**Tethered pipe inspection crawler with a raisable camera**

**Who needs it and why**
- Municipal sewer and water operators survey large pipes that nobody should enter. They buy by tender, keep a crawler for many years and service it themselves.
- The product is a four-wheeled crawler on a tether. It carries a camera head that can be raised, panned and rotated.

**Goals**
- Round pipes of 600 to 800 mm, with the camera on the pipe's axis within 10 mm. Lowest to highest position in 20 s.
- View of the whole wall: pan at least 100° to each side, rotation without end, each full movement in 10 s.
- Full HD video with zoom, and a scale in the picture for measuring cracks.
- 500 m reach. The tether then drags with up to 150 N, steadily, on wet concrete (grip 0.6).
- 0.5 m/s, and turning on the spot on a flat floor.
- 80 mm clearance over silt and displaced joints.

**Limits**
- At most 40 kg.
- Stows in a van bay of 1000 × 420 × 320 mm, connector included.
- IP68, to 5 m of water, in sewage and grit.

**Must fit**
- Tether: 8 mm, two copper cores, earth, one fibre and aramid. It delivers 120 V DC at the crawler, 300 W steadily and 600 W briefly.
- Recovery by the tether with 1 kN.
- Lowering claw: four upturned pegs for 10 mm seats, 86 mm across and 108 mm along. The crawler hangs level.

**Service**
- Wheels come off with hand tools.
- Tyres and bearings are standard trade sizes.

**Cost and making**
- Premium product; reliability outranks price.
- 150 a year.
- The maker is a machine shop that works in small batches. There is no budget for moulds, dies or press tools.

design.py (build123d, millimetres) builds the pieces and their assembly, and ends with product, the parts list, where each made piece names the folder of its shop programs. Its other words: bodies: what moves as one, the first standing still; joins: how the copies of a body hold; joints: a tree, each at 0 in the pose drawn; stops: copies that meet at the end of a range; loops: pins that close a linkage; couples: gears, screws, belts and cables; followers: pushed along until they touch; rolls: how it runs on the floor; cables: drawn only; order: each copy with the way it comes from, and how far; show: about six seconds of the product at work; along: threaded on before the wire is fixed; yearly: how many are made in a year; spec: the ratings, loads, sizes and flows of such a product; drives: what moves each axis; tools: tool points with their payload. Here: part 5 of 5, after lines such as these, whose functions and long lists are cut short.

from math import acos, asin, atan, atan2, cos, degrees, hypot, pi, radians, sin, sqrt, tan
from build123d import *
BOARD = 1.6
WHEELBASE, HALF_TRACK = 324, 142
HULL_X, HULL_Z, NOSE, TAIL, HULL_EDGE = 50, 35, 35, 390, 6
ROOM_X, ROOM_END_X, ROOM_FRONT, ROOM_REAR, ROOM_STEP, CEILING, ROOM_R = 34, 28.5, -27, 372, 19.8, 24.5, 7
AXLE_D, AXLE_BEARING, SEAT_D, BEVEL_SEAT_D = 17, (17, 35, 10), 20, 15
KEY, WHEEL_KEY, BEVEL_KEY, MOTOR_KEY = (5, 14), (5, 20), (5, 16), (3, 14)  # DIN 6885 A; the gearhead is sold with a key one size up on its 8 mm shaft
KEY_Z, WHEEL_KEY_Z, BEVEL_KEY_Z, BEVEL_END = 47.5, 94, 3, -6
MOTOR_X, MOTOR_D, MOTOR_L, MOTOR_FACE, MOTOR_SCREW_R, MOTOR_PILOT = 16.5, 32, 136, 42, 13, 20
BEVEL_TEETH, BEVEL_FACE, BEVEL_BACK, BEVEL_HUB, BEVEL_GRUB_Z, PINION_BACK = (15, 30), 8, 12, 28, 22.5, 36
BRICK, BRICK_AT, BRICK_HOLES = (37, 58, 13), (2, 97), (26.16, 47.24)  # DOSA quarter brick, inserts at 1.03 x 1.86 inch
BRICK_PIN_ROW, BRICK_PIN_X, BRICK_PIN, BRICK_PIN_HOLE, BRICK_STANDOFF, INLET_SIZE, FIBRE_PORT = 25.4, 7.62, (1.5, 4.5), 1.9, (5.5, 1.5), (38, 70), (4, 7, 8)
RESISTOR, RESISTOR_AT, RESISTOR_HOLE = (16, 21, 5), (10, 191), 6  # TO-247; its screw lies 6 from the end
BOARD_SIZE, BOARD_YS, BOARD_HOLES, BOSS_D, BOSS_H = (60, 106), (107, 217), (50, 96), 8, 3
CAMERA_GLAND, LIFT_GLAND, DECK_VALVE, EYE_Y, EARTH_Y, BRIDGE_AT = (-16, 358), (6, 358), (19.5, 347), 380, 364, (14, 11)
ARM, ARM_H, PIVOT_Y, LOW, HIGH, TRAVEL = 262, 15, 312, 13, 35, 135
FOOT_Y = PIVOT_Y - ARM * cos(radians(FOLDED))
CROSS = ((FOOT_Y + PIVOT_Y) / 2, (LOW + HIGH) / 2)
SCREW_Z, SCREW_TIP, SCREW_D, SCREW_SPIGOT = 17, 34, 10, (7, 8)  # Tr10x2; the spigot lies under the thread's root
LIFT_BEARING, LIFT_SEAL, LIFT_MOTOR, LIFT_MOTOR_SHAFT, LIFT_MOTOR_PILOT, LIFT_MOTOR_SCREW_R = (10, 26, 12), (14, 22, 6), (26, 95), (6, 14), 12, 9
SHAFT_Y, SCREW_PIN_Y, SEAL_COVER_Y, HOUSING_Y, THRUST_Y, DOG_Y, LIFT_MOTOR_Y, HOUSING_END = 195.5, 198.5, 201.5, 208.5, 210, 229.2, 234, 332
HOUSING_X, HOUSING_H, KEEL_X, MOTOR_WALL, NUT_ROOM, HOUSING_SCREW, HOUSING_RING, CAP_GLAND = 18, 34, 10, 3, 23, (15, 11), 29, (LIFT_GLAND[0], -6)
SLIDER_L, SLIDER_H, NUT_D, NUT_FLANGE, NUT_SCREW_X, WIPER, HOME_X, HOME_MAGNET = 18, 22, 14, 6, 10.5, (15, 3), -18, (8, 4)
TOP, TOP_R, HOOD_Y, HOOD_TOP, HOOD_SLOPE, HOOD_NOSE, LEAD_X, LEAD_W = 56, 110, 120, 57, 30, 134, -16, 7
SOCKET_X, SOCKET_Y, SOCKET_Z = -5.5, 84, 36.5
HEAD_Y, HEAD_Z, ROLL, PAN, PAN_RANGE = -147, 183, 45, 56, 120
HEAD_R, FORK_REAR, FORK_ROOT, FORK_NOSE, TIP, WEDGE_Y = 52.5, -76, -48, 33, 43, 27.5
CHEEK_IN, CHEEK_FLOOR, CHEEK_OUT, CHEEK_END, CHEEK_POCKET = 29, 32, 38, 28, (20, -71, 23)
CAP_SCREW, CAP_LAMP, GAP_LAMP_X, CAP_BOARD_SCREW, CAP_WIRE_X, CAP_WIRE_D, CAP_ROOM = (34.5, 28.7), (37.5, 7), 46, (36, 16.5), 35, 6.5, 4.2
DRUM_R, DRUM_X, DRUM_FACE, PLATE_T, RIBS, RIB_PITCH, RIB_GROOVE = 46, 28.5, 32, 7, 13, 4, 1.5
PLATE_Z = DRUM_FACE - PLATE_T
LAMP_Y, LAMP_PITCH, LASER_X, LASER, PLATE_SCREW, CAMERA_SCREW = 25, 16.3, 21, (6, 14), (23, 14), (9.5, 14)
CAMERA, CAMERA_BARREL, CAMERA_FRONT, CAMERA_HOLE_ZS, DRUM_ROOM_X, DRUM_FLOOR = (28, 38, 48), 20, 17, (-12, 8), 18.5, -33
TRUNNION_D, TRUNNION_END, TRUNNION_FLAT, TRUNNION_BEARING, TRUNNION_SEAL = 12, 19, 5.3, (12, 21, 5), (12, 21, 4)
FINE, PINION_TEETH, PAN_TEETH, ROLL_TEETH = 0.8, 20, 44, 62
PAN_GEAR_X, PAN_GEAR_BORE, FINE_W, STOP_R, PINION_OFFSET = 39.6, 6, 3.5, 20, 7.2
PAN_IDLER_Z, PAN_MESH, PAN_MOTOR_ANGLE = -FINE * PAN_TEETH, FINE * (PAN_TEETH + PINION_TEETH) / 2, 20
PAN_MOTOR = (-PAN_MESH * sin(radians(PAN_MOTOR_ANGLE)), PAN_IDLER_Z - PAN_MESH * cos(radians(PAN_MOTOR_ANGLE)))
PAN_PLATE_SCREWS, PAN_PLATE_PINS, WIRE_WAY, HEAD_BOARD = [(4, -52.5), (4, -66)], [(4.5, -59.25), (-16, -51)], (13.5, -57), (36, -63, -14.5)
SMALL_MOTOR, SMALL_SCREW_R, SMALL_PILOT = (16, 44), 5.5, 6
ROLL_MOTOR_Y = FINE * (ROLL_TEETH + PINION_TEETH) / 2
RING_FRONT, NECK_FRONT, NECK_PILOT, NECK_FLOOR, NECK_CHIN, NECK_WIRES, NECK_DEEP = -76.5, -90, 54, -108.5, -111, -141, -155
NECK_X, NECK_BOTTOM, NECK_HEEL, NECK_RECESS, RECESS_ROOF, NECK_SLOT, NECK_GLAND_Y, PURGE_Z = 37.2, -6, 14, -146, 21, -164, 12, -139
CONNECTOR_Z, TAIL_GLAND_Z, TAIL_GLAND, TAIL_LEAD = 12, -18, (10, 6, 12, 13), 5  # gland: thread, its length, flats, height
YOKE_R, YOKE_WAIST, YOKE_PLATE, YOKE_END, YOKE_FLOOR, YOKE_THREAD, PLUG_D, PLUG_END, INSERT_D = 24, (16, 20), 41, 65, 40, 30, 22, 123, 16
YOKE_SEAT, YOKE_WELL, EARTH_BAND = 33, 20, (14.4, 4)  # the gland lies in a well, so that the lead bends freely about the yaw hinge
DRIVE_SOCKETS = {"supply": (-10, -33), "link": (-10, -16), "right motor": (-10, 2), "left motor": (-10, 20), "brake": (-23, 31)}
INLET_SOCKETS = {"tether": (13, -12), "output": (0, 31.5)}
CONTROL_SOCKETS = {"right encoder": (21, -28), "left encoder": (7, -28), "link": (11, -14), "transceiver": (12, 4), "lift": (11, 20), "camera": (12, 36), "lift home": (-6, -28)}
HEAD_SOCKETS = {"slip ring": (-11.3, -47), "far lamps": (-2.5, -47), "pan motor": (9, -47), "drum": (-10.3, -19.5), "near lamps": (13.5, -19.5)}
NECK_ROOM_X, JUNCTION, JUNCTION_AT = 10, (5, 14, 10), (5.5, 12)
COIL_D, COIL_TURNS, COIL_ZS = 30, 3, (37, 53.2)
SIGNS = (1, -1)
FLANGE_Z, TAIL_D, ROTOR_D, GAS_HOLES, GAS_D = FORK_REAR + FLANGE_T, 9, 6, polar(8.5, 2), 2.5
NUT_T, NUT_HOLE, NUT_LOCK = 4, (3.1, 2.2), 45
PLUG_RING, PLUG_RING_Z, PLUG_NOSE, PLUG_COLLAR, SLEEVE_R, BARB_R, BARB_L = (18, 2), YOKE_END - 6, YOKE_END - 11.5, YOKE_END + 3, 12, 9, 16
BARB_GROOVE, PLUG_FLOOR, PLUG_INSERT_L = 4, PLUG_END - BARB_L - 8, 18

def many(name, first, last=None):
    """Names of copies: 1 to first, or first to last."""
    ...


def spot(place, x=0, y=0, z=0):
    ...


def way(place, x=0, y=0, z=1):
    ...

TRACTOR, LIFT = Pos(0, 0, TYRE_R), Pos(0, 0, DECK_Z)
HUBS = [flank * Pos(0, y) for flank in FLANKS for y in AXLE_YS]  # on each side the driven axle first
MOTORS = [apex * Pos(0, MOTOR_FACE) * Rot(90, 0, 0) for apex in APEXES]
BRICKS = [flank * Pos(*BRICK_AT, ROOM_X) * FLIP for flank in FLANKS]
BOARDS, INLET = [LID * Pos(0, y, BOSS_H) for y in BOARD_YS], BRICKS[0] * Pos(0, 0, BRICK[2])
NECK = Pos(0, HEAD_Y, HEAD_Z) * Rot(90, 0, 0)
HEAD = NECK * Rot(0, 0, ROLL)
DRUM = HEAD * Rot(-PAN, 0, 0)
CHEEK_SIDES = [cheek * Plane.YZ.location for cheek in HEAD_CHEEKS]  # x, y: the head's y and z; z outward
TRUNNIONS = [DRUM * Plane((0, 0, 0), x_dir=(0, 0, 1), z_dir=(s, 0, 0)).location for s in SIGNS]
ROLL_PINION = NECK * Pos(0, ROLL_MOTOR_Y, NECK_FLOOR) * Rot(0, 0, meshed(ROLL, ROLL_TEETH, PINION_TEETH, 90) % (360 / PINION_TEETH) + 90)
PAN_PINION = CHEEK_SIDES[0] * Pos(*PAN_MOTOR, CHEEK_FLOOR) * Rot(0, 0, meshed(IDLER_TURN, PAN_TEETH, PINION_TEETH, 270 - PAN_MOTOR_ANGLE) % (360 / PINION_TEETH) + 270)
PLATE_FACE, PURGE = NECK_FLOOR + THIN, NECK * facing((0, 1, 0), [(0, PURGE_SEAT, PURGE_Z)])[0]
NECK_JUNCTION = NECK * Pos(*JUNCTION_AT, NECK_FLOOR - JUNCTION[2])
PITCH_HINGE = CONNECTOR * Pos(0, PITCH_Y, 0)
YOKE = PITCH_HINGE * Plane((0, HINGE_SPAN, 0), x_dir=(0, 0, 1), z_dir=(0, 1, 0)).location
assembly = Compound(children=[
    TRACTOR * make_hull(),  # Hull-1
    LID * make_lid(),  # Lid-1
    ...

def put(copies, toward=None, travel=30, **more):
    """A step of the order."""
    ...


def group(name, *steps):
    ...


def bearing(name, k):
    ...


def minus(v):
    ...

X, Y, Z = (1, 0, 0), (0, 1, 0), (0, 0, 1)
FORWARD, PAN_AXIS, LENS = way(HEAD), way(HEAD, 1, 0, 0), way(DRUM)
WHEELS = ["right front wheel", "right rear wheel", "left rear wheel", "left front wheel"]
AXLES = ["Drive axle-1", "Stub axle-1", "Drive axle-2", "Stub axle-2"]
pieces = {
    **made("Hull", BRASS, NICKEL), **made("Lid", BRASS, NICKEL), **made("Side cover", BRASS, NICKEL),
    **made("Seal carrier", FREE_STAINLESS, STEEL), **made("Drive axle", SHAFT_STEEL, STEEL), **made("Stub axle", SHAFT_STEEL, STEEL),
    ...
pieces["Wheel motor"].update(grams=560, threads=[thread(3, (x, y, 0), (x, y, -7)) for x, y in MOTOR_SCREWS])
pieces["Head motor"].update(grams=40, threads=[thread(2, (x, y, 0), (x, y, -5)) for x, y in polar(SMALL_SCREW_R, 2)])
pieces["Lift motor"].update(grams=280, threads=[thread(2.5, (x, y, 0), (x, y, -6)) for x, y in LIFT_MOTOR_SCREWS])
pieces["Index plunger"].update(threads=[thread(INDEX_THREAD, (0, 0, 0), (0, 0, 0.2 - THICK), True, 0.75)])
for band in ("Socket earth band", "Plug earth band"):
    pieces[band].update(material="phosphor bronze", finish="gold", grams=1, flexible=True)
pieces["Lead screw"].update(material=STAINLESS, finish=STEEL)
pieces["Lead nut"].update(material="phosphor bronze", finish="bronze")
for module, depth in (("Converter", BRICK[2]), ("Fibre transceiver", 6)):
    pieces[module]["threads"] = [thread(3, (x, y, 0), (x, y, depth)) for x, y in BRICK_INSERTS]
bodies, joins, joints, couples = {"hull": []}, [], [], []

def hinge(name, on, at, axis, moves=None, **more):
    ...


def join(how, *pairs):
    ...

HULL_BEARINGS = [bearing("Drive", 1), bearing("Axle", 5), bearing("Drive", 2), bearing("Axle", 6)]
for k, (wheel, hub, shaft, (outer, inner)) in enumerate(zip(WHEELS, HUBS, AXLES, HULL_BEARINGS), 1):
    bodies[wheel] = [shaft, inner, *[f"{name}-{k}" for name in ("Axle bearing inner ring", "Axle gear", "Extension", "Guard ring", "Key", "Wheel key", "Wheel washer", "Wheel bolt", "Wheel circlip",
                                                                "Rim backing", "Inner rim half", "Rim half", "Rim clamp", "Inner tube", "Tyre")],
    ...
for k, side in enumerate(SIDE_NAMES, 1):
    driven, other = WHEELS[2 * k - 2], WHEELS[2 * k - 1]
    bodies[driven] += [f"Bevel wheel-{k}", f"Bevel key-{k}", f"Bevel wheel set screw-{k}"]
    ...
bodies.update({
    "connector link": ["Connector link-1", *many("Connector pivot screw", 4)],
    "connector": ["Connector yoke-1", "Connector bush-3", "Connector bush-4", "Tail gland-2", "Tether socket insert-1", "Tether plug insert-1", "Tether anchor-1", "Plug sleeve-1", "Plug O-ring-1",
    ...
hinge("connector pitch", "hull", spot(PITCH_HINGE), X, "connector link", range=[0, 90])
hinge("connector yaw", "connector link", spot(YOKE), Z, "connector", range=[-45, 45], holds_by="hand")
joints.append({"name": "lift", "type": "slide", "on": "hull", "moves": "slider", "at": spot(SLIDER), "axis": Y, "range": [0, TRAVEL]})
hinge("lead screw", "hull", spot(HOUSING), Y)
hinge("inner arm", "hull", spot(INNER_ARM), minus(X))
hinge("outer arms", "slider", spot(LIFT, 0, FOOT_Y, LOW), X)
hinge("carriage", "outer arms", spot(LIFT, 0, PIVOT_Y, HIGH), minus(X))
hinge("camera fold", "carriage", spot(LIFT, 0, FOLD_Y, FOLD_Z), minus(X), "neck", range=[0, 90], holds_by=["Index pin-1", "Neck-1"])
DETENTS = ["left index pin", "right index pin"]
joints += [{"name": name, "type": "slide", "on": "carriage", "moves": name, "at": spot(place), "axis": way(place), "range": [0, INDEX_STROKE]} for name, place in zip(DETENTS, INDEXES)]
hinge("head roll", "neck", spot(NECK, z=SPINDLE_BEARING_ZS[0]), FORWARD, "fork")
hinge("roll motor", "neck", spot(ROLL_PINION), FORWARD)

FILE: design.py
hinge("head pan", "fork", spot(HEAD), minus(PAN_AXIS), "drum", range=[-PAN_RANGE - PAN, PAN_RANGE - PAN])
hinge("pan idler", "fork", spot(CHEEK_SIDES[0], 0, PAN_IDLER_Z, PAN_GEAR_X), minus(PAN_AXIS))
hinge("pan motor", "fork", spot(PAN_PINION), minus(PAN_AXIS))
couples += [
    {"follows": "lead screw", "drive": "lift", "ratio": -180, "between": ["Lead screw-1", "Lead nut-1"], "unit": True},
    {"follows": "roll motor", "drive": "head roll", "ratio": -ROLL_TEETH / PINION_TEETH, "between": ["Pinion-1", "Roll gear-1"]},
    {"follows": "pan idler", "drive": "head pan", "ratio": -1, "between": ["Pan gear-2", "Pan gear-1"]},
    {"follows": "pan motor", "drive": "pan idler", "ratio": -PAN_TEETH / PINION_TEETH, "between": ["Pinion-2", "Pan gear-2"]},
]
seats = ["Inner arm-1"] * 2 + many("Outer arm", 2) * 2 + ["Carriage-1"] * 2 + many("Hinge lug", 2) + ["Connector fork-1"] * 2 + ["Connector yoke-1"] * 2
join("press", *zip(many("Lift bush", 10) + many("Connector bush", 4), seats), ("Lift seal-1", "Seal cover-1"), ("Spindle seal-1", "Neck ring-1"),
     ("Bend relief-1", "Plug sleeve-1"), ("Screw wiper-1", "Lead nut-1"), ("Screw wiper-2", "Slider-1"), ("Lift bearing outer ring-1", "Lift housing-1"), ("Lift bearing inner ring-1", "Lift shaft-1"),
     ("Lead screw pin-1", "Lift shaft-1"), *zip(many("Cover dowel", 10), ["Fork-1"] * 8 + ["Drum-1"] * 2),
     *zip(many("Plate dowel", 4), ["Neck-1"] * 2 + ["Fork-1"] * 2), *zip(many("Lug dowel", 4), ["Carriage-1"] * 4))
join("glue", ("Lift motor pin-1", "Lift motor shaft-1"))  # a slip fit with retaining compound, which spares the gearhead the press
join("press", ("Rotor sleeve-1", "Spindle-1"), ("Rotor sleeve-1", "Slip ring rotor-1"))  # the rubber turns the slip ring's rotor and lets it float
for k, shaft in ((1, "Drive trunnion-1"), (2, "Hollow trunnion-1")):
    join("press", (f"Base dowel-{k}", "Hull-1"), (f"Arm pin-{k}", "Lift base-1"),
         (f"Spindle bearing outer ring-{k}", "Neck ring-1"), (f"Spindle bearing inner ring-{k}", "Spindle-1"), (f"Trunnion seal-{k}", "Fork-1"), (f"Trunnion bearing outer ring-{k}", "Fork-1"),
         (f"Trunnion bearing inner ring-{k}", shaft))
    join("glue", (f"Laser-{k}", "Face plate-1"), (f"Gap lamp optic-{k}", f"Lamp cap-{k}"), *[(optic, f"Lamp cap-{k}") for optic in many("Lamp optic", 2 * k - 1, 2 * k)])
join("glue", *[(optic, "Face plate-1") for optic in many("Lamp optic", 5, 10)], ("Lens window-1", "Face plate-1"), ("Desiccant-1", "Lid-1"), ("Desiccant-2", "Drum-1"),
     ("Neck connector-1", "Roll plate-1"), ("Roll zero sensor-1", "Roll plate-1"), ("Zero magnet-1", "Spindle nut-1"), ("Pan angle magnet-1", "Hollow trunnion-1"), ("Tether socket insert-1", "Connector yoke-1"),
     ("Tether plug insert-1", "Plug sleeve-1"), ("Tether anchor-1", "Plug sleeve-1"), ("Heat pad-1", "Lid-1"), ("Lead clip-1", "Lift cover-1"),
     ("Lift home switch-1", "Hull-1"), ("Home magnet-1", "Slider-1"))

# ---- order of assembly
OUTWARD, BOTH = [minus(X), X], [X, minus(X)]


def each_side(name, first=1, step=1, travel=30):
    """A copy from the left, and the next from the right."""
    return [put(f"{name}-{first + k * step}", BOTH[k], travel) for k in (0, 1)]


order = [put("Hull-1"), put([*many("Bracket dowel", 2), "Brake resistor-1"], minus(Z), 70), put("Resistor screw-1", minus(Z), 70),
         group("converter", put("Converter-1"), put("Inlet board-1", X), put(many("Inlet board screw", 4), X))]
for k, out in enumerate(OUTWARD, 1):
    order += [*[put(rings, out) for rings in HULL_BEARINGS[2 * k - 2:2 * k]], put(many("Idler pin", 5 * k - 4, 5 * k), out),
              put(("@converter", "Fibre transceiver-1")[k - 1], minus(Z), 70), put(many("Module screw", 4 * k - 3, 4 * k), out)]
# Each axle gets its gear and outer bearing on the press. The axles go into the hull ahead of the drives, stub axles first, while an anvil reaches their inner bearings.
for k in (2, 4, 1, 3):
    out = way(HUBS[k - 1])
    order += [group(f"axle {k}", put(AXLES[k - 1]), put(f"Key-{k}", Z), put(f"Axle gear-{k}", out, 80), put(bearing("Axle", k), out, 60)), put(f"@axle {k}", out, 80)]
for k, out in enumerate(OUTWARD, 1):
    order += [put(f"Bevel key-{k}", path=[[0, 0, BEVEL_KEY[0]], [0, BEVEL_SEAT_D, 0], [0, 0, -70]]),
              put(f"Bevel wheel-{k}", path=[[(BEVEL_END - BEVEL_BACK - 0.5) * out[0], 0, 0], [0, 0, -70]]), put(f"Bevel wheel set screw-{k}", minus(Z))]
for k, out in enumerate(OUTWARD, 1):
    ahead = way(MOTORS[k - 1])
    order += [group(f"bevel pinion {k}", put(f"Bevel pinion-{k}"), put(bearing("Pinion", k), minus(ahead))),
              group(f"wheel motor {k}", put([f"Wheel motor-{k}", f"Wheel motor shaft-{k}"]), put(f"Motor key-{k}", Z), put(f"Motor bracket-{k}", ahead),
                    put(many("Motor screw", 4 * k - 3, 4 * k), ahead), put(f"@bevel pinion {k}", ahead)),
              put(f"@wheel motor {k}", path=[[0, -10 * ahead[1], 0], [0, 0, -70]]), put(many("Bracket screw", 4 * k - 3, 4 * k), minus(Z), 70),
              put(f"Gear guard-{k}", minus(Z), 70), put(many("Guard screw", 2 * k - 1, 2 * k), minus(Z))]
for k, out in enumerate(OUTWARD, 1):
    hubs = (2 * k - 1, 2 * k)
    for n in range(5 * k - 4, 5 * k + 1):
        order += [group(f"idler {n}", put(f"Idler gear-{n}"), put(bearing("Idler", n), out)), put(f"@idler {n}", out)]
    for n in hubs:
        order.append(group(f"carrier {n}", put(f"Seal carrier-{n}"), put(f"Axle seal-{n}", out), put(f"Axle seal-{n + 4}", out)))
    order += [group(f"side cover {k}", put(f"Side cover-{k}"), put([f"Carrier O-ring-{n}" for n in hubs], out), *[put(f"@carrier {n}", out) for n in hubs],
                    put(many("Carrier screw", 8 * k - 7, 8 * k), minus(out))),
              put(f"Cover O-ring-{k}", out, 70), put(f"@side cover {k}", out, 70), put(many("Cover screw", 16 * k - 15, 16 * k), out), put([f"Wheel key-{n}" for n in hubs], Z)]
order += [
    put(["Gland-1", "Small gland-3", "Hull valve-1", "Lowering eye-1", *many("Base dowel", 2)], Z), put("Tail gland-1", Y), put("Lift home switch-1", minus(Z), 70),
    group("lid", put("Lid-1"), put(["Heat pad-1", "Desiccant-1", "Earth lug-1"], Z), put(["Drive board-1", "Control board-1"], Z), put([*many("Board screw", 8), "Earth screw-1"], Z)),
    put("Lid O-ring-1", minus(Z)), put("@lid", minus(Z)), put(many("Lid screw", 16), minus(Z)),

    group("connector fork", put("Connector fork-1"), *each_side("Connector bush")), put("@connector fork", Y), put(many("Connector screw", 4), Y),
    put("Connector link-1", Y, 40), *each_side("Connector pivot screw"),
    group("yoke", put("Connector yoke-1"), put("Connector bush-3", Z), put("Connector bush-4", minus(Z)), put("Tail gland-2", minus(Y), 60), put(["Tether socket insert-1", "Socket earth band-1"], Y)),
    put("@yoke", Y, 40), put("Connector pivot screw-3", Z), put("Connector pivot screw-4", minus(Z)),
    group("tether plug", put("Plug sleeve-1"), put(["Tether plug insert-1", "Plug earth band-1"], minus(Y)), put("Tether anchor-1", in_place="poured"), put(many("Resin screw", 2), Z),
          put("Plug O-ring-1", minus(Y))),
    put("@tether plug", Y), put("Locking nut-1", Y, 80), put("Bend relief-1", Y),

    group("lift motor", put(["Lift motor-1", "Lift motor shaft-1"]), put("Lift motor pin-1", X)),
    group("lift shaft", put("Lift shaft-1"), put(bearing("Lift", 1), Y), put("Lead screw locknut-1", Y)),
    group("seal cover", put("Seal cover-1"), put("Lift seal-1", minus(Y))),
    group("slider", put("Slider-1"), put("Home magnet-1", minus(Z)), put("Lead nut-1", minus(Y)), put(many("Lead nut screw", 2), minus(Y)),
          put("Screw wiper-1", minus(Y)), put("Screw wiper-2", Y)),
    group("lift drive", put("Lift housing-1"), put("@lift motor", Y, 120), put(many("Lift motor screw", 4), minus(Y), 40), put("@lift shaft", minus(Y)), put("Housing O-ring-1", minus(Y)),
          put("@seal cover", minus(Y)), put(many("Seal cover screw", 4), minus(Y)), put("Lead screw-1", minus(Y)), put("Lead screw pin-1", X),
          put("Housing O-ring-2", Y), put("Housing cap-1", Y), put(many("Housing cap screw", 4), Y), put("Small gland-1", Y), put("@slider", minus(Y), 40)),
    *[group(f"outer arm {k}", put(f"Outer arm-{k}"), put([f"Lift bush-{k + 2}", f"Lift bush-{k + 4}"], BOTH[k - 1])) for k in (1, 2)],
    group("scissor", put("Inner arm-1"), *each_side("Lift bush"), *[put(f"@outer arm {k}", BOTH[k - 1]) for k in (1, 2)], *each_side("Pivot screw")),
    *[group(f"lug {k}", put(f"Hinge lug-{k}"), put(f"Lift bush-{k + 8}", BOTH[k - 1])) for k in (1, 2)],
    group("lift", put("Lift base-1"), put("@lift drive", Z, 40), put(many("Housing screw", 4), minus(Z)), put("@scissor", Z, 50), *each_side("Arm pin"),
          *each_side("Lower roller"), *each_side("Lower guide screw", travel=40)),
    put("@lift", Z), put(many("Base screw", 4), Z),

    *[group(f"head motor {k}", put([f"Head motor-{k}", f"Head motor shaft-{k}"]), put(plate, out), put(many("Head motor screw", 2 * k - 1, 2 * k), out), put(f"Pinion-{k}", out),
            put(f"Pinion set screw-{k}", way(place, 1, 0, 0), 10)) for k, plate, out, place in ((1, "Roll plate-1", FORWARD, ROLL_PINION), (2, "Pan plate-1", PAN_AXIS, PAN_PINION))],
    group("roll drive", put("@head motor 1"), put("Roll zero sensor-1", FORWARD), put("Neck connector-1", Y), put(["Slip ring-1", "Slip ring rotor-1"], FORWARD), put(many("Slip ring screw", 2), FORWARD)),
    group("spindle", put("Spindle-1"), put("Rotor sleeve-1", Y, 40)),
    group("spindle nut", put("Spindle nut-1"), put("Zero magnet-1", Y)),
    # The spindle is pressed into its front bearing while that lies open to the anvil; a sleeve that bears on both rings then presses the rear one home.
    group("neck ring", put("Neck ring-1"), put(bearing("Spindle", 1), FORWARD), put("Spindle seal-1", FORWARD), put("@spindle", FORWARD, 40), put(bearing("Spindle", 2), Y),
          put("Roll gear-1", Y), put("Roll clutch spring-1", Y), put("@spindle nut", Y), put("Nut set screw-1", way(HEAD * Rot(0, 0, NUT_LOCK), 1, 0, 0), 10)),
    *[group(f"trunnion {k}", put(shaft), put(bearing("Trunnion", k), minus(out)), put(f"Trunnion O-ring-{k}", minus(out)), *more) for k, shaft, out, more in (
        (1, "Drive trunnion-1", PAN_AXIS, ()), (2, "Hollow trunnion-1", minus(PAN_AXIS), [put("Pan angle magnet-1", minus(PAN_AXIS))]))],
    group("camera", put("Camera-1"), put("Camera bracket-1", PAN_AXIS), put(many("Camera screw", 4), PAN_AXIS)),
    group("face", put("Face plate-1"), put("Lens window-1", minus(LENS)), put(many("Lamp optic", 5, 10) + many("Laser", 2), LENS), put(many("Drum lamp board", 2), minus(LENS)),
          put(many("Drum lamp screw", 4), minus(LENS)), put("@camera", minus(LENS)), put(many("Camera bracket screw", 2), LENS), put("Face O-ring-1", minus(LENS), 70)),
    *[group(f"lamp cap {k}", put(f"Lamp cap-{k}"), put([*many("Lamp optic", 2 * k - 1, 2 * k), f"Gap lamp optic-{k}"], FORWARD), put(f"Cap O-ring-{k}", Y)) for k in (1, 2)],
    *[group(f"cheek cover {k}", put(f"Cheek cover-{k}"), put(f"Cheek O-ring-{k}", inward)) for k, inward in ((1, minus(PAN_AXIS)), (2, PAN_AXIS))],
    group("fork", put("Fork-1"), put(many("Cover dowel", 2) + many("Plate dowel", 3, 4), PAN_AXIS), put(many("Cover dowel", 3, 4), minus(PAN_AXIS)), put(many("Cover dowel", 5, 8), FORWARD)),
    group("drum", put("Drum-1"), put(many("Cover dowel", 9, 10), LENS), put(many("Blanking screw", 2), way(DRUM, 0, -1, 0))),
    # The neck lead's cores reach out of the neck, where they are plugged to the roll drive before it goes in.
    group("head", put("Neck-1"), put("Small gland-2", Y, 40), put("Purge washer-1", Z), put("Purge screw-1", Z), put(many("Plate dowel", 2), FORWARD),
          put("@roll drive", FORWARD, 70), put(many("Roll plate screw", 2), FORWARD), put("Neck O-ring-1", FORWARD), put("@neck ring", FORWARD, 40),
          put(many("Ring screw", 4), FORWARD), put("Flange O-ring-1", FORWARD), put("@fork", FORWARD), put(many("Fork screw", 4), FORWARD, 100),
          put("Head valve-1", way(HEAD, 0, 1, 0)), put("Valve cap-1", way(HEAD, 0, 1, 0)), put("Valve cap screw-1", way(HEAD, 0, 1, 0)),
          put("Trunnion seal-1", PAN_AXIS), put("Trunnion seal-2", minus(PAN_AXIS)),
          put("@drum", FORWARD, 100), put("@trunnion 1", PAN_AXIS, 40), put("@trunnion 2", minus(PAN_AXIS), 40), put(many("Trunnion set screw", 2), LENS), put("Stop pin-1", PAN_AXIS),
          put("Desiccant-2", LENS, 60), put("@face", LENS, 100), put(many("Face screw", 4), LENS),
          put("@head motor 2", PAN_AXIS, 70), put(many("Pan plate screw", 2), PAN_AXIS), put("Idler washer-1", PAN_AXIS), put("Pan gear-2", PAN_AXIS), put("Idler screw-1", PAN_AXIS),
          put("Pan gear-1", PAN_AXIS), put("Pan clutch spring-1", PAN_AXIS), put("Pan clutch washer-1", PAN_AXIS), put("Pan clutch nut-1", PAN_AXIS),
          put("Head board-1", minus(PAN_AXIS)), put(many("Head board screw", 2), minus(PAN_AXIS)),
          put(many("Cheek lamp board", 2), FORWARD), put(many("Cheek lamp screw", 4), FORWARD),
          *[step for k, out in ((1, PAN_AXIS), (2, minus(PAN_AXIS))) for step in (
              put(f"@lamp cap {k}", FORWARD), put(many("Lamp cap screw", 2 * k - 1, 2 * k), FORWARD), put(f"@cheek cover {k}", out),
              put(many("Cheek screw", 8 * k - 7, 8 * k), out))]),
    # The lugs stay on their dowels; later the head comes off by its two plungers and pivot screws.
    group("carriage", put("Carriage-1"), *each_side("Lift bush", 7), put("Camera socket-1", minus(Z)), put(many("Socket screw", 2), Z),
          put("Lift cover-1", Z), put("Lead clip-1", Z), put(many("Lift cover front screw", 2), minus(Z)), put(many("Lift cover screw", 2), Z),
          *each_side("Lug dowel"), *each_side("Lug dowel", 3), *[put(f"@lug {k}", BOTH[k - 1]) for k in (1, 2)], *each_side("Lug screw"), *each_side("Lug screw", 3),
          put("Camera plug-1", minus(Y), 70), put("@head", FORWARD, 80), *each_side("Pivot screw", 3), *[put([f"Index plunger-{k}", f"Index pin-{k}"], BOTH[k - 1]) for k in (1, 2)],
          put("Camera base lid-1", Z), put(many("Camera base screw", 4) + many("Camera base long screw", 4), Z)),
    put("@carriage", Z, 50), *each_side("Carriage pivot screw"), *each_side("Upper roller"), *each_side("Upper guide screw"),
]
for k, hub in enumerate(HUBS, 1):
    out = way(hub)
    order += [group(f"tyre {k}", put(f"Tyre-{k}"), put(f"Inner tube-{k}", in_place="threaded")),
              group(f"wheel {k}", put(f"Inner rim half-{k}"), put(f"@tyre {k}", out, 90), put(f"Rim half-{k}", out, 60), put(f"Rim clamp-{k}", out, 60),
                    put(f"Rim backing-{k}", minus(out), 60), put(many("Rim screw", 4 * k - 3, 4 * k), minus(out), 60)),
              group(f"extension {k}", put(f"Extension-{k}"), put(f"Guard ring-{k}", minus(out))),
              put(f"@extension {k}", out, 60), *[put(copy, out, 70) for copy in (f"Wheel washer-{k}", f"Wheel bolt-{k}", f"Wheel washer-{k + 4}", f"Wheel circlip-{k}")],
              put(f"@wheel {k}", out, 70), put(many("Rim bolt", 4 * k - 3, 4 * k), out, 60)]


def cable(d, finish, *legs, bend=3):
    """A lead along straight runs with corners of at least `bend` diameters' radius; each leg is a body, a place, and corners in that place."""
    points = [(body, Vector(spot(place, *p))) for body, place, *more in legs for p in more]
    runs = [b - a for (_, a), (_, b) in zip(points, points[1:])]
    least = [0, *[bend * d * max(tan(radians(u.get_angle(v)) / 2), 0.1) for u, v in zip(runs, runs[1:])], 0]
    spare = [min(4 / 3, run.length / (a + b or 1)) for run, a, b in zip(runs, least, least[1:])]
    bends = [length * min(spare[max(k - 1, 0):k + 1]) for k, length in enumerate(least)]
    through = []
    for k, ((first, a), (second, b)) in enumerate(zip(points, points[1:])):
        heading = runs[k].normalized()
        for body, at in ((first, a + heading * bends[k]), (second, b - heading * bends[k + 1])):
            if not through or (Vector(through[-1][1]) - at).length > 0.3:
                through.append([body, [round(v, 2) for v in at], [round(v, 3) for v in heading]])
    return {"d": d, "finish": finish, "through": through}


def pair(d, *legs):
    """A red and a black core side by side."""
    return [cable(d, finish, *[(body, Pos(*[s * d / 3] * 3) * place, *more) for body, place, *more in legs]) for s, finish in zip(SIGNS, ("red plastic", "black plastic"))]


def from_socket(number, sockets, name, rise):
    """A lead that leaves a socket in the hull upward, to that height over the axles."""
    x, y = sockets[name]
    return "hull", TRACTOR, (x, BOARD_YS[number] + y, BOSS_H + BOARD + 5 - HULL_Z), (x, BOARD_YS[number] + y, rise)


def hull_run(*points):
    return ("hull", TRACTOR, *points)


def from_head_board(name, shift=0.0):
    """The first three sockets hang under the board and face aft; the others stand on it and face forward."""
    x, y = HEAD_SOCKETS[name]
    z, run = (CHEEK_OUT + BOARD + 1.5, 6) if y > PAN_IDLER_Z else (CHEEK_OUT - 1.5, -5)
    return "fork", CHEEK_SIDES[1], (x + shift, y, z), (x + shift, y + run, z)


def to_cheek_lamps(k, side):
    level = CAP_WIRE_X
    return "fork", CHEEK_SIDES[k], (side * 16.5, -6, level), (side * 16.5, 12, level), (0, 18, level), (0, FORK_NOSE, level)


def into_drum(d, shift, x, y, *points):
    """From the head board through the hollow trunnion, where it twists."""
    return pair(d, from_head_board("drum", shift), ("fork", CHEEK_SIDES[1], (shift - 9, -12, 46), (x, y, 46)),
                ("drum", TRUNNIONS[1], (x, y, TRUNNION_END - 2.7)), ("drum", DRUM, *points))


WIRE, SHEATH, FRONT_END, REAR_END = "grey plastic", "black rubber", WHEELBASE - MOTOR_FACE - MOTOR_L, MOTOR_FACE + MOTOR_L
drive, control = (lambda name, rise: from_socket(0, DRIVE_SOCKETS, name, rise)), (lambda name, rise: from_socket(1, CONTROL_SOCKETS, name, rise))
coil = [(LEAD_X + COIL_D * (k % 4 > 1), CAMERA_GLAND[1] - COIL_D * (0 < k % 4 < 3), COIL_ZS[0] + (COIL_ZS[1] - COIL_ZS[0]) * k / (4 * COIL_TURNS)) for k in range(4 * COIL_TURNS + 1)]
beside, under = -TRUNNION_END + 2.7, PLATE_Z - BOARD - 3
LANE_Z, TAIL_LANE, CAMERA_LANE, LIFT_LANE, BREAK_OUT, RESISTOR_LEADS = -20.5, 7.5, 13.2, 19, 297, RESISTOR_AT[1] + RESISTOR_HOLE - RESISTOR[1]  # the lanes in the rear gear guard's channel
tail_lead = cable(TAIL_LEAD, SHEATH, hull_run((TAIL_LANE, BREAK_OUT, LANE_Z), (TAIL_LANE, 352, LANE_Z), (0, 371, TAIL_GLAND_Z), (0, TAIL + TAIL_GLAND[3], TAIL_GLAND_Z)), bend=8)
tail_lead["through"] += [["connector link", spot(PITCH_HINGE, 0, 12, 3.5), [0, 1, 0.15]], *[["connector", spot(YOKE, z=z), Y] for z in (YOKE_SEAT - TAIL_GLAND[3], YOKE_FLOOR)]]

# Supply rails
#   120 V DC at the tractor, 2.6 A rated and 4.7 A peak: from the console's isolated, fused outlet with its insulation monitor, by tether and tail lead, to the inlet board,
#     whose slow 5 A fuse, surge clamp and capacitors feed the converter. The tail lead is a 5 mm hybrid flex cable, plugged to that board and to the transceiver.
#     The console's latching stop button cuts it, and with it every drive; the outlet is dead while the plug is off and the fibre dark.
#   Earth: the tether's third core, by the inserts' bands to plug sleeve and yoke, and to its own screw on the lid.
#   36 V, 16.7 A: converter to the drive board, whose U3 measures the whole current for the processor. The peak of all loads is 13.8 A.
#     Wheels: 2.9 A a motor, limited to 5.8 A peak. U3's alert opens the breaker Q1 at 15.5 A; behind it stands the slow 8 A fuse F1, which the converter's 16.7 A opens.
#     Braking: from 39 V the chopper, U5 and Q3, switches the brake resistor on, 150 W into the hull against 70 W returned.
#     Fuse F2, 4 A: the link lead to the control board, and the gate supply.
#   5 V, 1 A: control board U2, from 36 V, for processor, transceiver, wheel encoders and home switch; it never leaves the hull.
#   12 V, 3 A: control board U1, for roll and, through its 1.5 A fuse F1, head, camera and lamps. From it U10 and U11 give the camera lead and the lift lead each a short-proof 5 V, 0.1 A.
# Loads and sensors
#   Wheel motors: drive board U1, by their motor leads; their encoders: control board, by the encoder leads. The watchdog drops the bridges' enable when the link is lost.
#   Lift motor and encoder: control board U5, by the lift lead; its home switch, which senses the slider's magnet through the deck: control board, by its own lead.
#     U5 limits the motor by the height counted from that switch, to which the lift first goes down after each start, so that the head bears 150 N at most: 1.35 A, about 1000 N, at first; 0.6 A, 500 N, after 10 mm; 0.1 A, 82 N, at the top.
#   Roll motor, its encoder and zero sensor: control board U6, by camera lead and neck lead.
#   Pan motor and encoder: head board U3, by the pan lead; the pan angle sensor is on that board.  Lamps and lasers: head board Q1 to Q3, by their leads.
#   Camera: by its lead, head board, slip ring, neck lead and camera lead to control board and fibre transceiver.  Pressure and tilt sensors: on the boards.  No brakes or fans.
#   The RS-485 bus between control board and head board has a TVS array at its socket on each. On a board, only plugs with the same pin-out are alike.
# Every lead to the lid has a service loop: the lid comes down 80 mm with all plugs mated. The gear guards keep these loops from axles and bevel gears.
cables = [
    cable(8, "#d9a520 plastic", ("connector", YOKE, (0, 0, PLUG_NOSE + PLUG_INSERT_L), (0, 0, PLUG_END + 100), (-25, 0, PLUG_END + 190))),  # tether
    tail_lead,
    cable(1.4, "#9ac03a plastic", hull_run((0, ROOM_REAR + 10, TAIL_GLAND_Z - 1), (0, 368, TAIL_GLAND_Z - 1), (-24, 368, 10), (-24, 355, 10), (-24, 355, -22), (-9, EARTH_Y, -22),
                                           (-9, EARTH_Y, BOSS_H + BOARD - HULL_Z))),  # earth core
    cable(2, "#d9c520 plastic", hull_run((TAIL_LANE, BREAK_OUT, LANE_Z), (TAIL_LANE, 286, LANE_Z), (TAIL_LANE, 286, 6), (27, 282, 6)),
          ("hull", BRICKS[1], (FIBRE_PORT[0], BRICK[1] / 2 + FIBRE_PORT[2], FIBRE_PORT[1])), bend=5),  # fibre
    *pair(1.4, hull_run((TAIL_LANE, BREAK_OUT, LANE_Z), (6, 280, LANE_Z), (4, 270, 19), (-6, 240, 21.5), (-6, 150, 21.5), (3, 125, 21)),
          ("hull", INLET, *[(*INLET_SOCKETS["tether"], z) for z in (24, BOARD + 5)])),  # 120 V cores
    *pair(2.4, drive("supply", 17), hull_run((-7, 50, 17), (-7, 50, -15), (-7, 66, -15)), ("hull", INLET, *[(*INLET_SOCKETS["output"], z) for z in (14, BOARD)])),
    *pair(1.4, drive("brake", 16), hull_run((-31, 134, 16), (-31, 134, -14), (-31, 143, -14), (-31, 143, 18.5), (RESISTOR_AT[0], 150, 18.5), (RESISTOR_AT[0], 168, 22), (RESISTOR_AT[0], RESISTOR_LEADS, 22))),
    cable(3.5, WIRE, drive("link", -13), hull_run((0, 112, -13), (0, 182, -13)), (*control("link", -13)[:2], *control("link", -13)[:1:-1])),
    *pair(1.8, drive("right motor", -18.5), hull_run((0, 120, -18.5), (0, 190, -18.5), (4, 216, -14), (4, 216, 2), (15, 206, 2), (15, REAR_END, 2))),
    *pair(1.8, drive("left motor", -9), hull_run((-6.5, 116, -9), (-6.5, 84, -9), (-6.5, 84, 3), (-6.5, 130, 3), (-16.5, 138, 2), (-16.5, FRONT_END, 2))),
    cable(2, WIRE, control("right encoder", -15), hull_run((18.5, 198, -15), (18.5, 242, -15), (18.5, 242, -2), (18.5, REAR_END, -5))),
    cable(2, WIRE, control("left encoder", -8.5), hull_run((0, 182, -8.5), (0, 140, -8.5), (-4, 128, -6), (-4, 96, -6), (-4, 96, 7), (-4, 126, 7), (-16, 136, 9), (-16, FRONT_END, 9))),
    cable(2.5, WIRE, control("transceiver", 14), hull_run((12, 186, 14), (28, 186, 14), (28, 186, -9), (28, 198, -9))),
    cable(1.6, WIRE, control("lift home", -20), hull_run((-4, 141, -20), (-4, 141, 11), (-9.5, 100, 11), (-9.5, 100, -2), (-9.5, 89, -2), (-9.5, 89, CEILING - 2), (HOME_X, 66, CEILING - 1.5),
                                                        (HOME_X, FOOT_Y + 6, CEILING - 1.5))),
    cable(4, SHEATH, control("lift", 9), hull_run((LIFT_LANE, 270, 9), (LIFT_LANE, 288, LANE_Z), (LIFT_LANE, 360, LANE_Z), (*LIFT_GLAND, 14)),
          ("hull", LIFT, (*LIFT_GLAND, 9.7), (*LIFT_GLAND, SCREW_Z - CAP_GLAND[1]), (LIFT_GLAND[0], LIFT_MOTOR_Y + LIFT_MOTOR[1], SCREW_Z - CAP_GLAND[1]))),  # lift lead
    cable(5, SHEATH, control("camera", 0), hull_run((CAMERA_LANE, 278, 0), (CAMERA_LANE, 290, LANE_Z), (CAMERA_LANE, 366, LANE_Z), (*CAMERA_GLAND, 14)), ("hull", LIFT, *coil[:6]),
          ("carriage", LIFT, *coil[6:], (LEAD_X, 153, COIL_ZS[1]), (LEAD_X, 138, 43.5), (SOCKET_X, 122, SOCKET_Z), (SOCKET_X, SOCKET_Y + 23, SOCKET_Z))),  # camera lead, coiled behind the lift
    cable(4, SHEATH, ("carriage", LIFT, (SOCKET_X, SOCKET_Y - 26, SOCKET_Z), (SOCKET_X, 46, SOCKET_Z), (SOCKET_X + 24, 46, 32), (SOCKET_X + 24, 22, 26)),
          ("neck", NECK, (SOCKET_X, NECK_GLAND_Y, NECK_RECESS - 23), (SOCKET_X, NECK_GLAND_Y, NECK_WIRES + 2))),  # neck lead; its bow to the side draws straight as the head folds up
    *pair(1.2, ("neck", NECK, (SOCKET_X, NECK_GLAND_Y, NECK_WIRES + 2), (SOCKET_X, NECK_GLAND_Y, -113), (SOCKET_X, 20, -113), (SOCKET_X, 20, -138), (JUNCTION_AT[0], 20, -138), (*JUNCTION_AT, -138)),
          ("neck", NECK_JUNCTION, (0, 0, 0))),  # the neck lead's cores
    *pair(1.2, ("neck", NECK_JUNCTION, (0, -5, 0), (0, -5, -8)), ("neck", NECK, (0, 1.6, -126.5), (0, 1.6, PLATE_FACE))),  # slip ring
    *pair(1, ("neck", NECK_JUNCTION, (0, 4.5, 0), (0, 4.5, -12)), ("neck", NECK, (0, ROLL_MOTOR_Y - SMALL_MOTOR[0] / 2, -130.5))),  # roll motor
    *pair(0.6, ("neck", NECK_JUNCTION, (-JUNCTION[0] / 2, 5, 5)), ("neck", NECK, (0, 21.5, -113.5), (0, 21.5, PLATE_FACE + 1), (-7.5, 21.5, PLATE_FACE + 1))),  # zero sensor
    *pair(1.4, from_head_board("slip ring"), ("fork", HEAD, (-31, *WIRE_WAY), (-3, *WIRE_WAY), (0, 8, -62), (0, 0, -68), (0, 0, FLANGE_Z))),
    *pair(1, from_head_board("pan motor"), ("fork", HEAD, (-30, *PAN_MOTOR), (CHEEK_FLOOR - SMALL_MOTOR[1], *PAN_MOTOR))),
    *pair(0.6, from_head_board("far lamps"), ("fork", HEAD, *[(s * 35, WIRE_WAY[0], WIRE_WAY[1] + 2) for s in (-1, 1)]), to_cheek_lamps(0, 1)),
    *pair(0.6, from_head_board("near lamps"), to_cheek_lamps(1, 1)),
    *into_drum(1, 0, 0, 0, (beside, 0, -20), (-CAMERA[0] / 2, 0, -25)),  # camera
    *[core for s in SIGNS for core in into_drum(0.6, 2 * s, 0, 1.6 * s, (beside, s * LAMP_Y, 4), (0, s * LAMP_Y, 10), (0, s * LAMP_Y, under))],  # drum lamps
    *into_drum(0.6, 3.5, 1.6, 0, (beside, 0, 13.5), (-LASER_X, 0, 13.5), (-LASER_X, 0, DRUM_FACE - 1 - LASER[1])),
    *into_drum(0.6, -3.5, -1.6, 0, (beside, 21, -4), (beside, 21, 14), (17.5, 21, 14), (17.5, 3, 14), (LASER_X, 0, 13.5), (LASER_X, 0, DRUM_FACE - 1 - LASER[1])),
]

product = {
    "name": "Pipe inspection crawler",
    "yearly": 150,
    "pieces": pieces,
    "bodies": bodies,
    "joins": joins,
    "joints": joints,
    "couples": couples,
    "loops": [{"between": ["inner arm", "outer arms"], "at": spot(LIFT, 0, *CROSS), "axis": X},
              {"between": ["carriage", "inner arm"], "type": "slot", "at": spot(LIFT, 0, FOOT_Y, HIGH), "axis": X, "along": Y}],
    "stops": [{"joint": "lift", "at": at, "between": ["Lower roller-1", "Lift base-1"]} for at in (0, TRAVEL)]
             + [{"joint": "camera fold", "at": at, "between": ["Neck-1", other]} for at, other in ((0, "Carriage-1"), (90, "Carriage-1"))]
             + [{"joint": "connector pitch", "at": at, "between": ["Connector link-1", "Connector fork-1"]} for at in (0, 90)]
             + [{"joint": "connector yaw", "at": at, "between": ["Connector yoke-1", "Connector link-1"]} for at in (-45, 45)],
    "followers": [{"joint": name, "between": [f"Index pin-{k}", "Neck-1"], "toward": -1} for k, name in enumerate(DETENTS, 1)],
    "rolls": {"along": minus(Y), "wheels": [[wheel, f"Tyre-{k}"] for k, wheel in enumerate(WHEELS, 1)]},
    "drives": [
        *[{"joint": WHEELS[2 * k - 2], "by": [f"Wheel motor-{k}", f"Wheel motor shaft-{k}"], "rated": 12, "peak": 25, "speed": 270} for k in (1, 2)],
        {"joint": "lift", "by": ["Lift motor-1", "Lift motor shaft-1"], "rated": 770, "peak": 1000, "speed": 9.5},
        {"joint": "head roll", "by": ["Head motor-1", "Head motor shaft-1"], "rated": 0.7, "peak": 1, "speed": 48},
        {"joint": "head pan", "by": ["Head motor-2", "Head motor shaft-2"], "rated": 0.45, "peak": 0.7, "speed": 45},
    ],
    "tools": [{"on": "Lens window-1", "at": spot(DRUM, z=DRUM_FACE), "payload_kg": 0}],
    "cables": cables,
    "order": order,
    "show": [{"light": True, "seconds": 0.3}, {"move": {"roll": 300, "head pan": -PAN, "head roll": -ROLL}, "seconds": 1.8}, {"move": {"lift": TRAVEL}, "seconds": 1.4},
             {"move": {"head pan": 90 - PAN}, "seconds": 0.7}, {"move": {"head roll": 360 - ROLL}, "seconds": 2},
             {"move": {"lift": 0, "head pan": 0, "head roll": 360, "roll": 0}, "seconds": 1.8}],
    "spec": {"grams": 34000, "volts": 120, "watts": 300, "ip": 68},  # mass estimated: tractor, wheels and head 31 kg, lift 3 kg
}
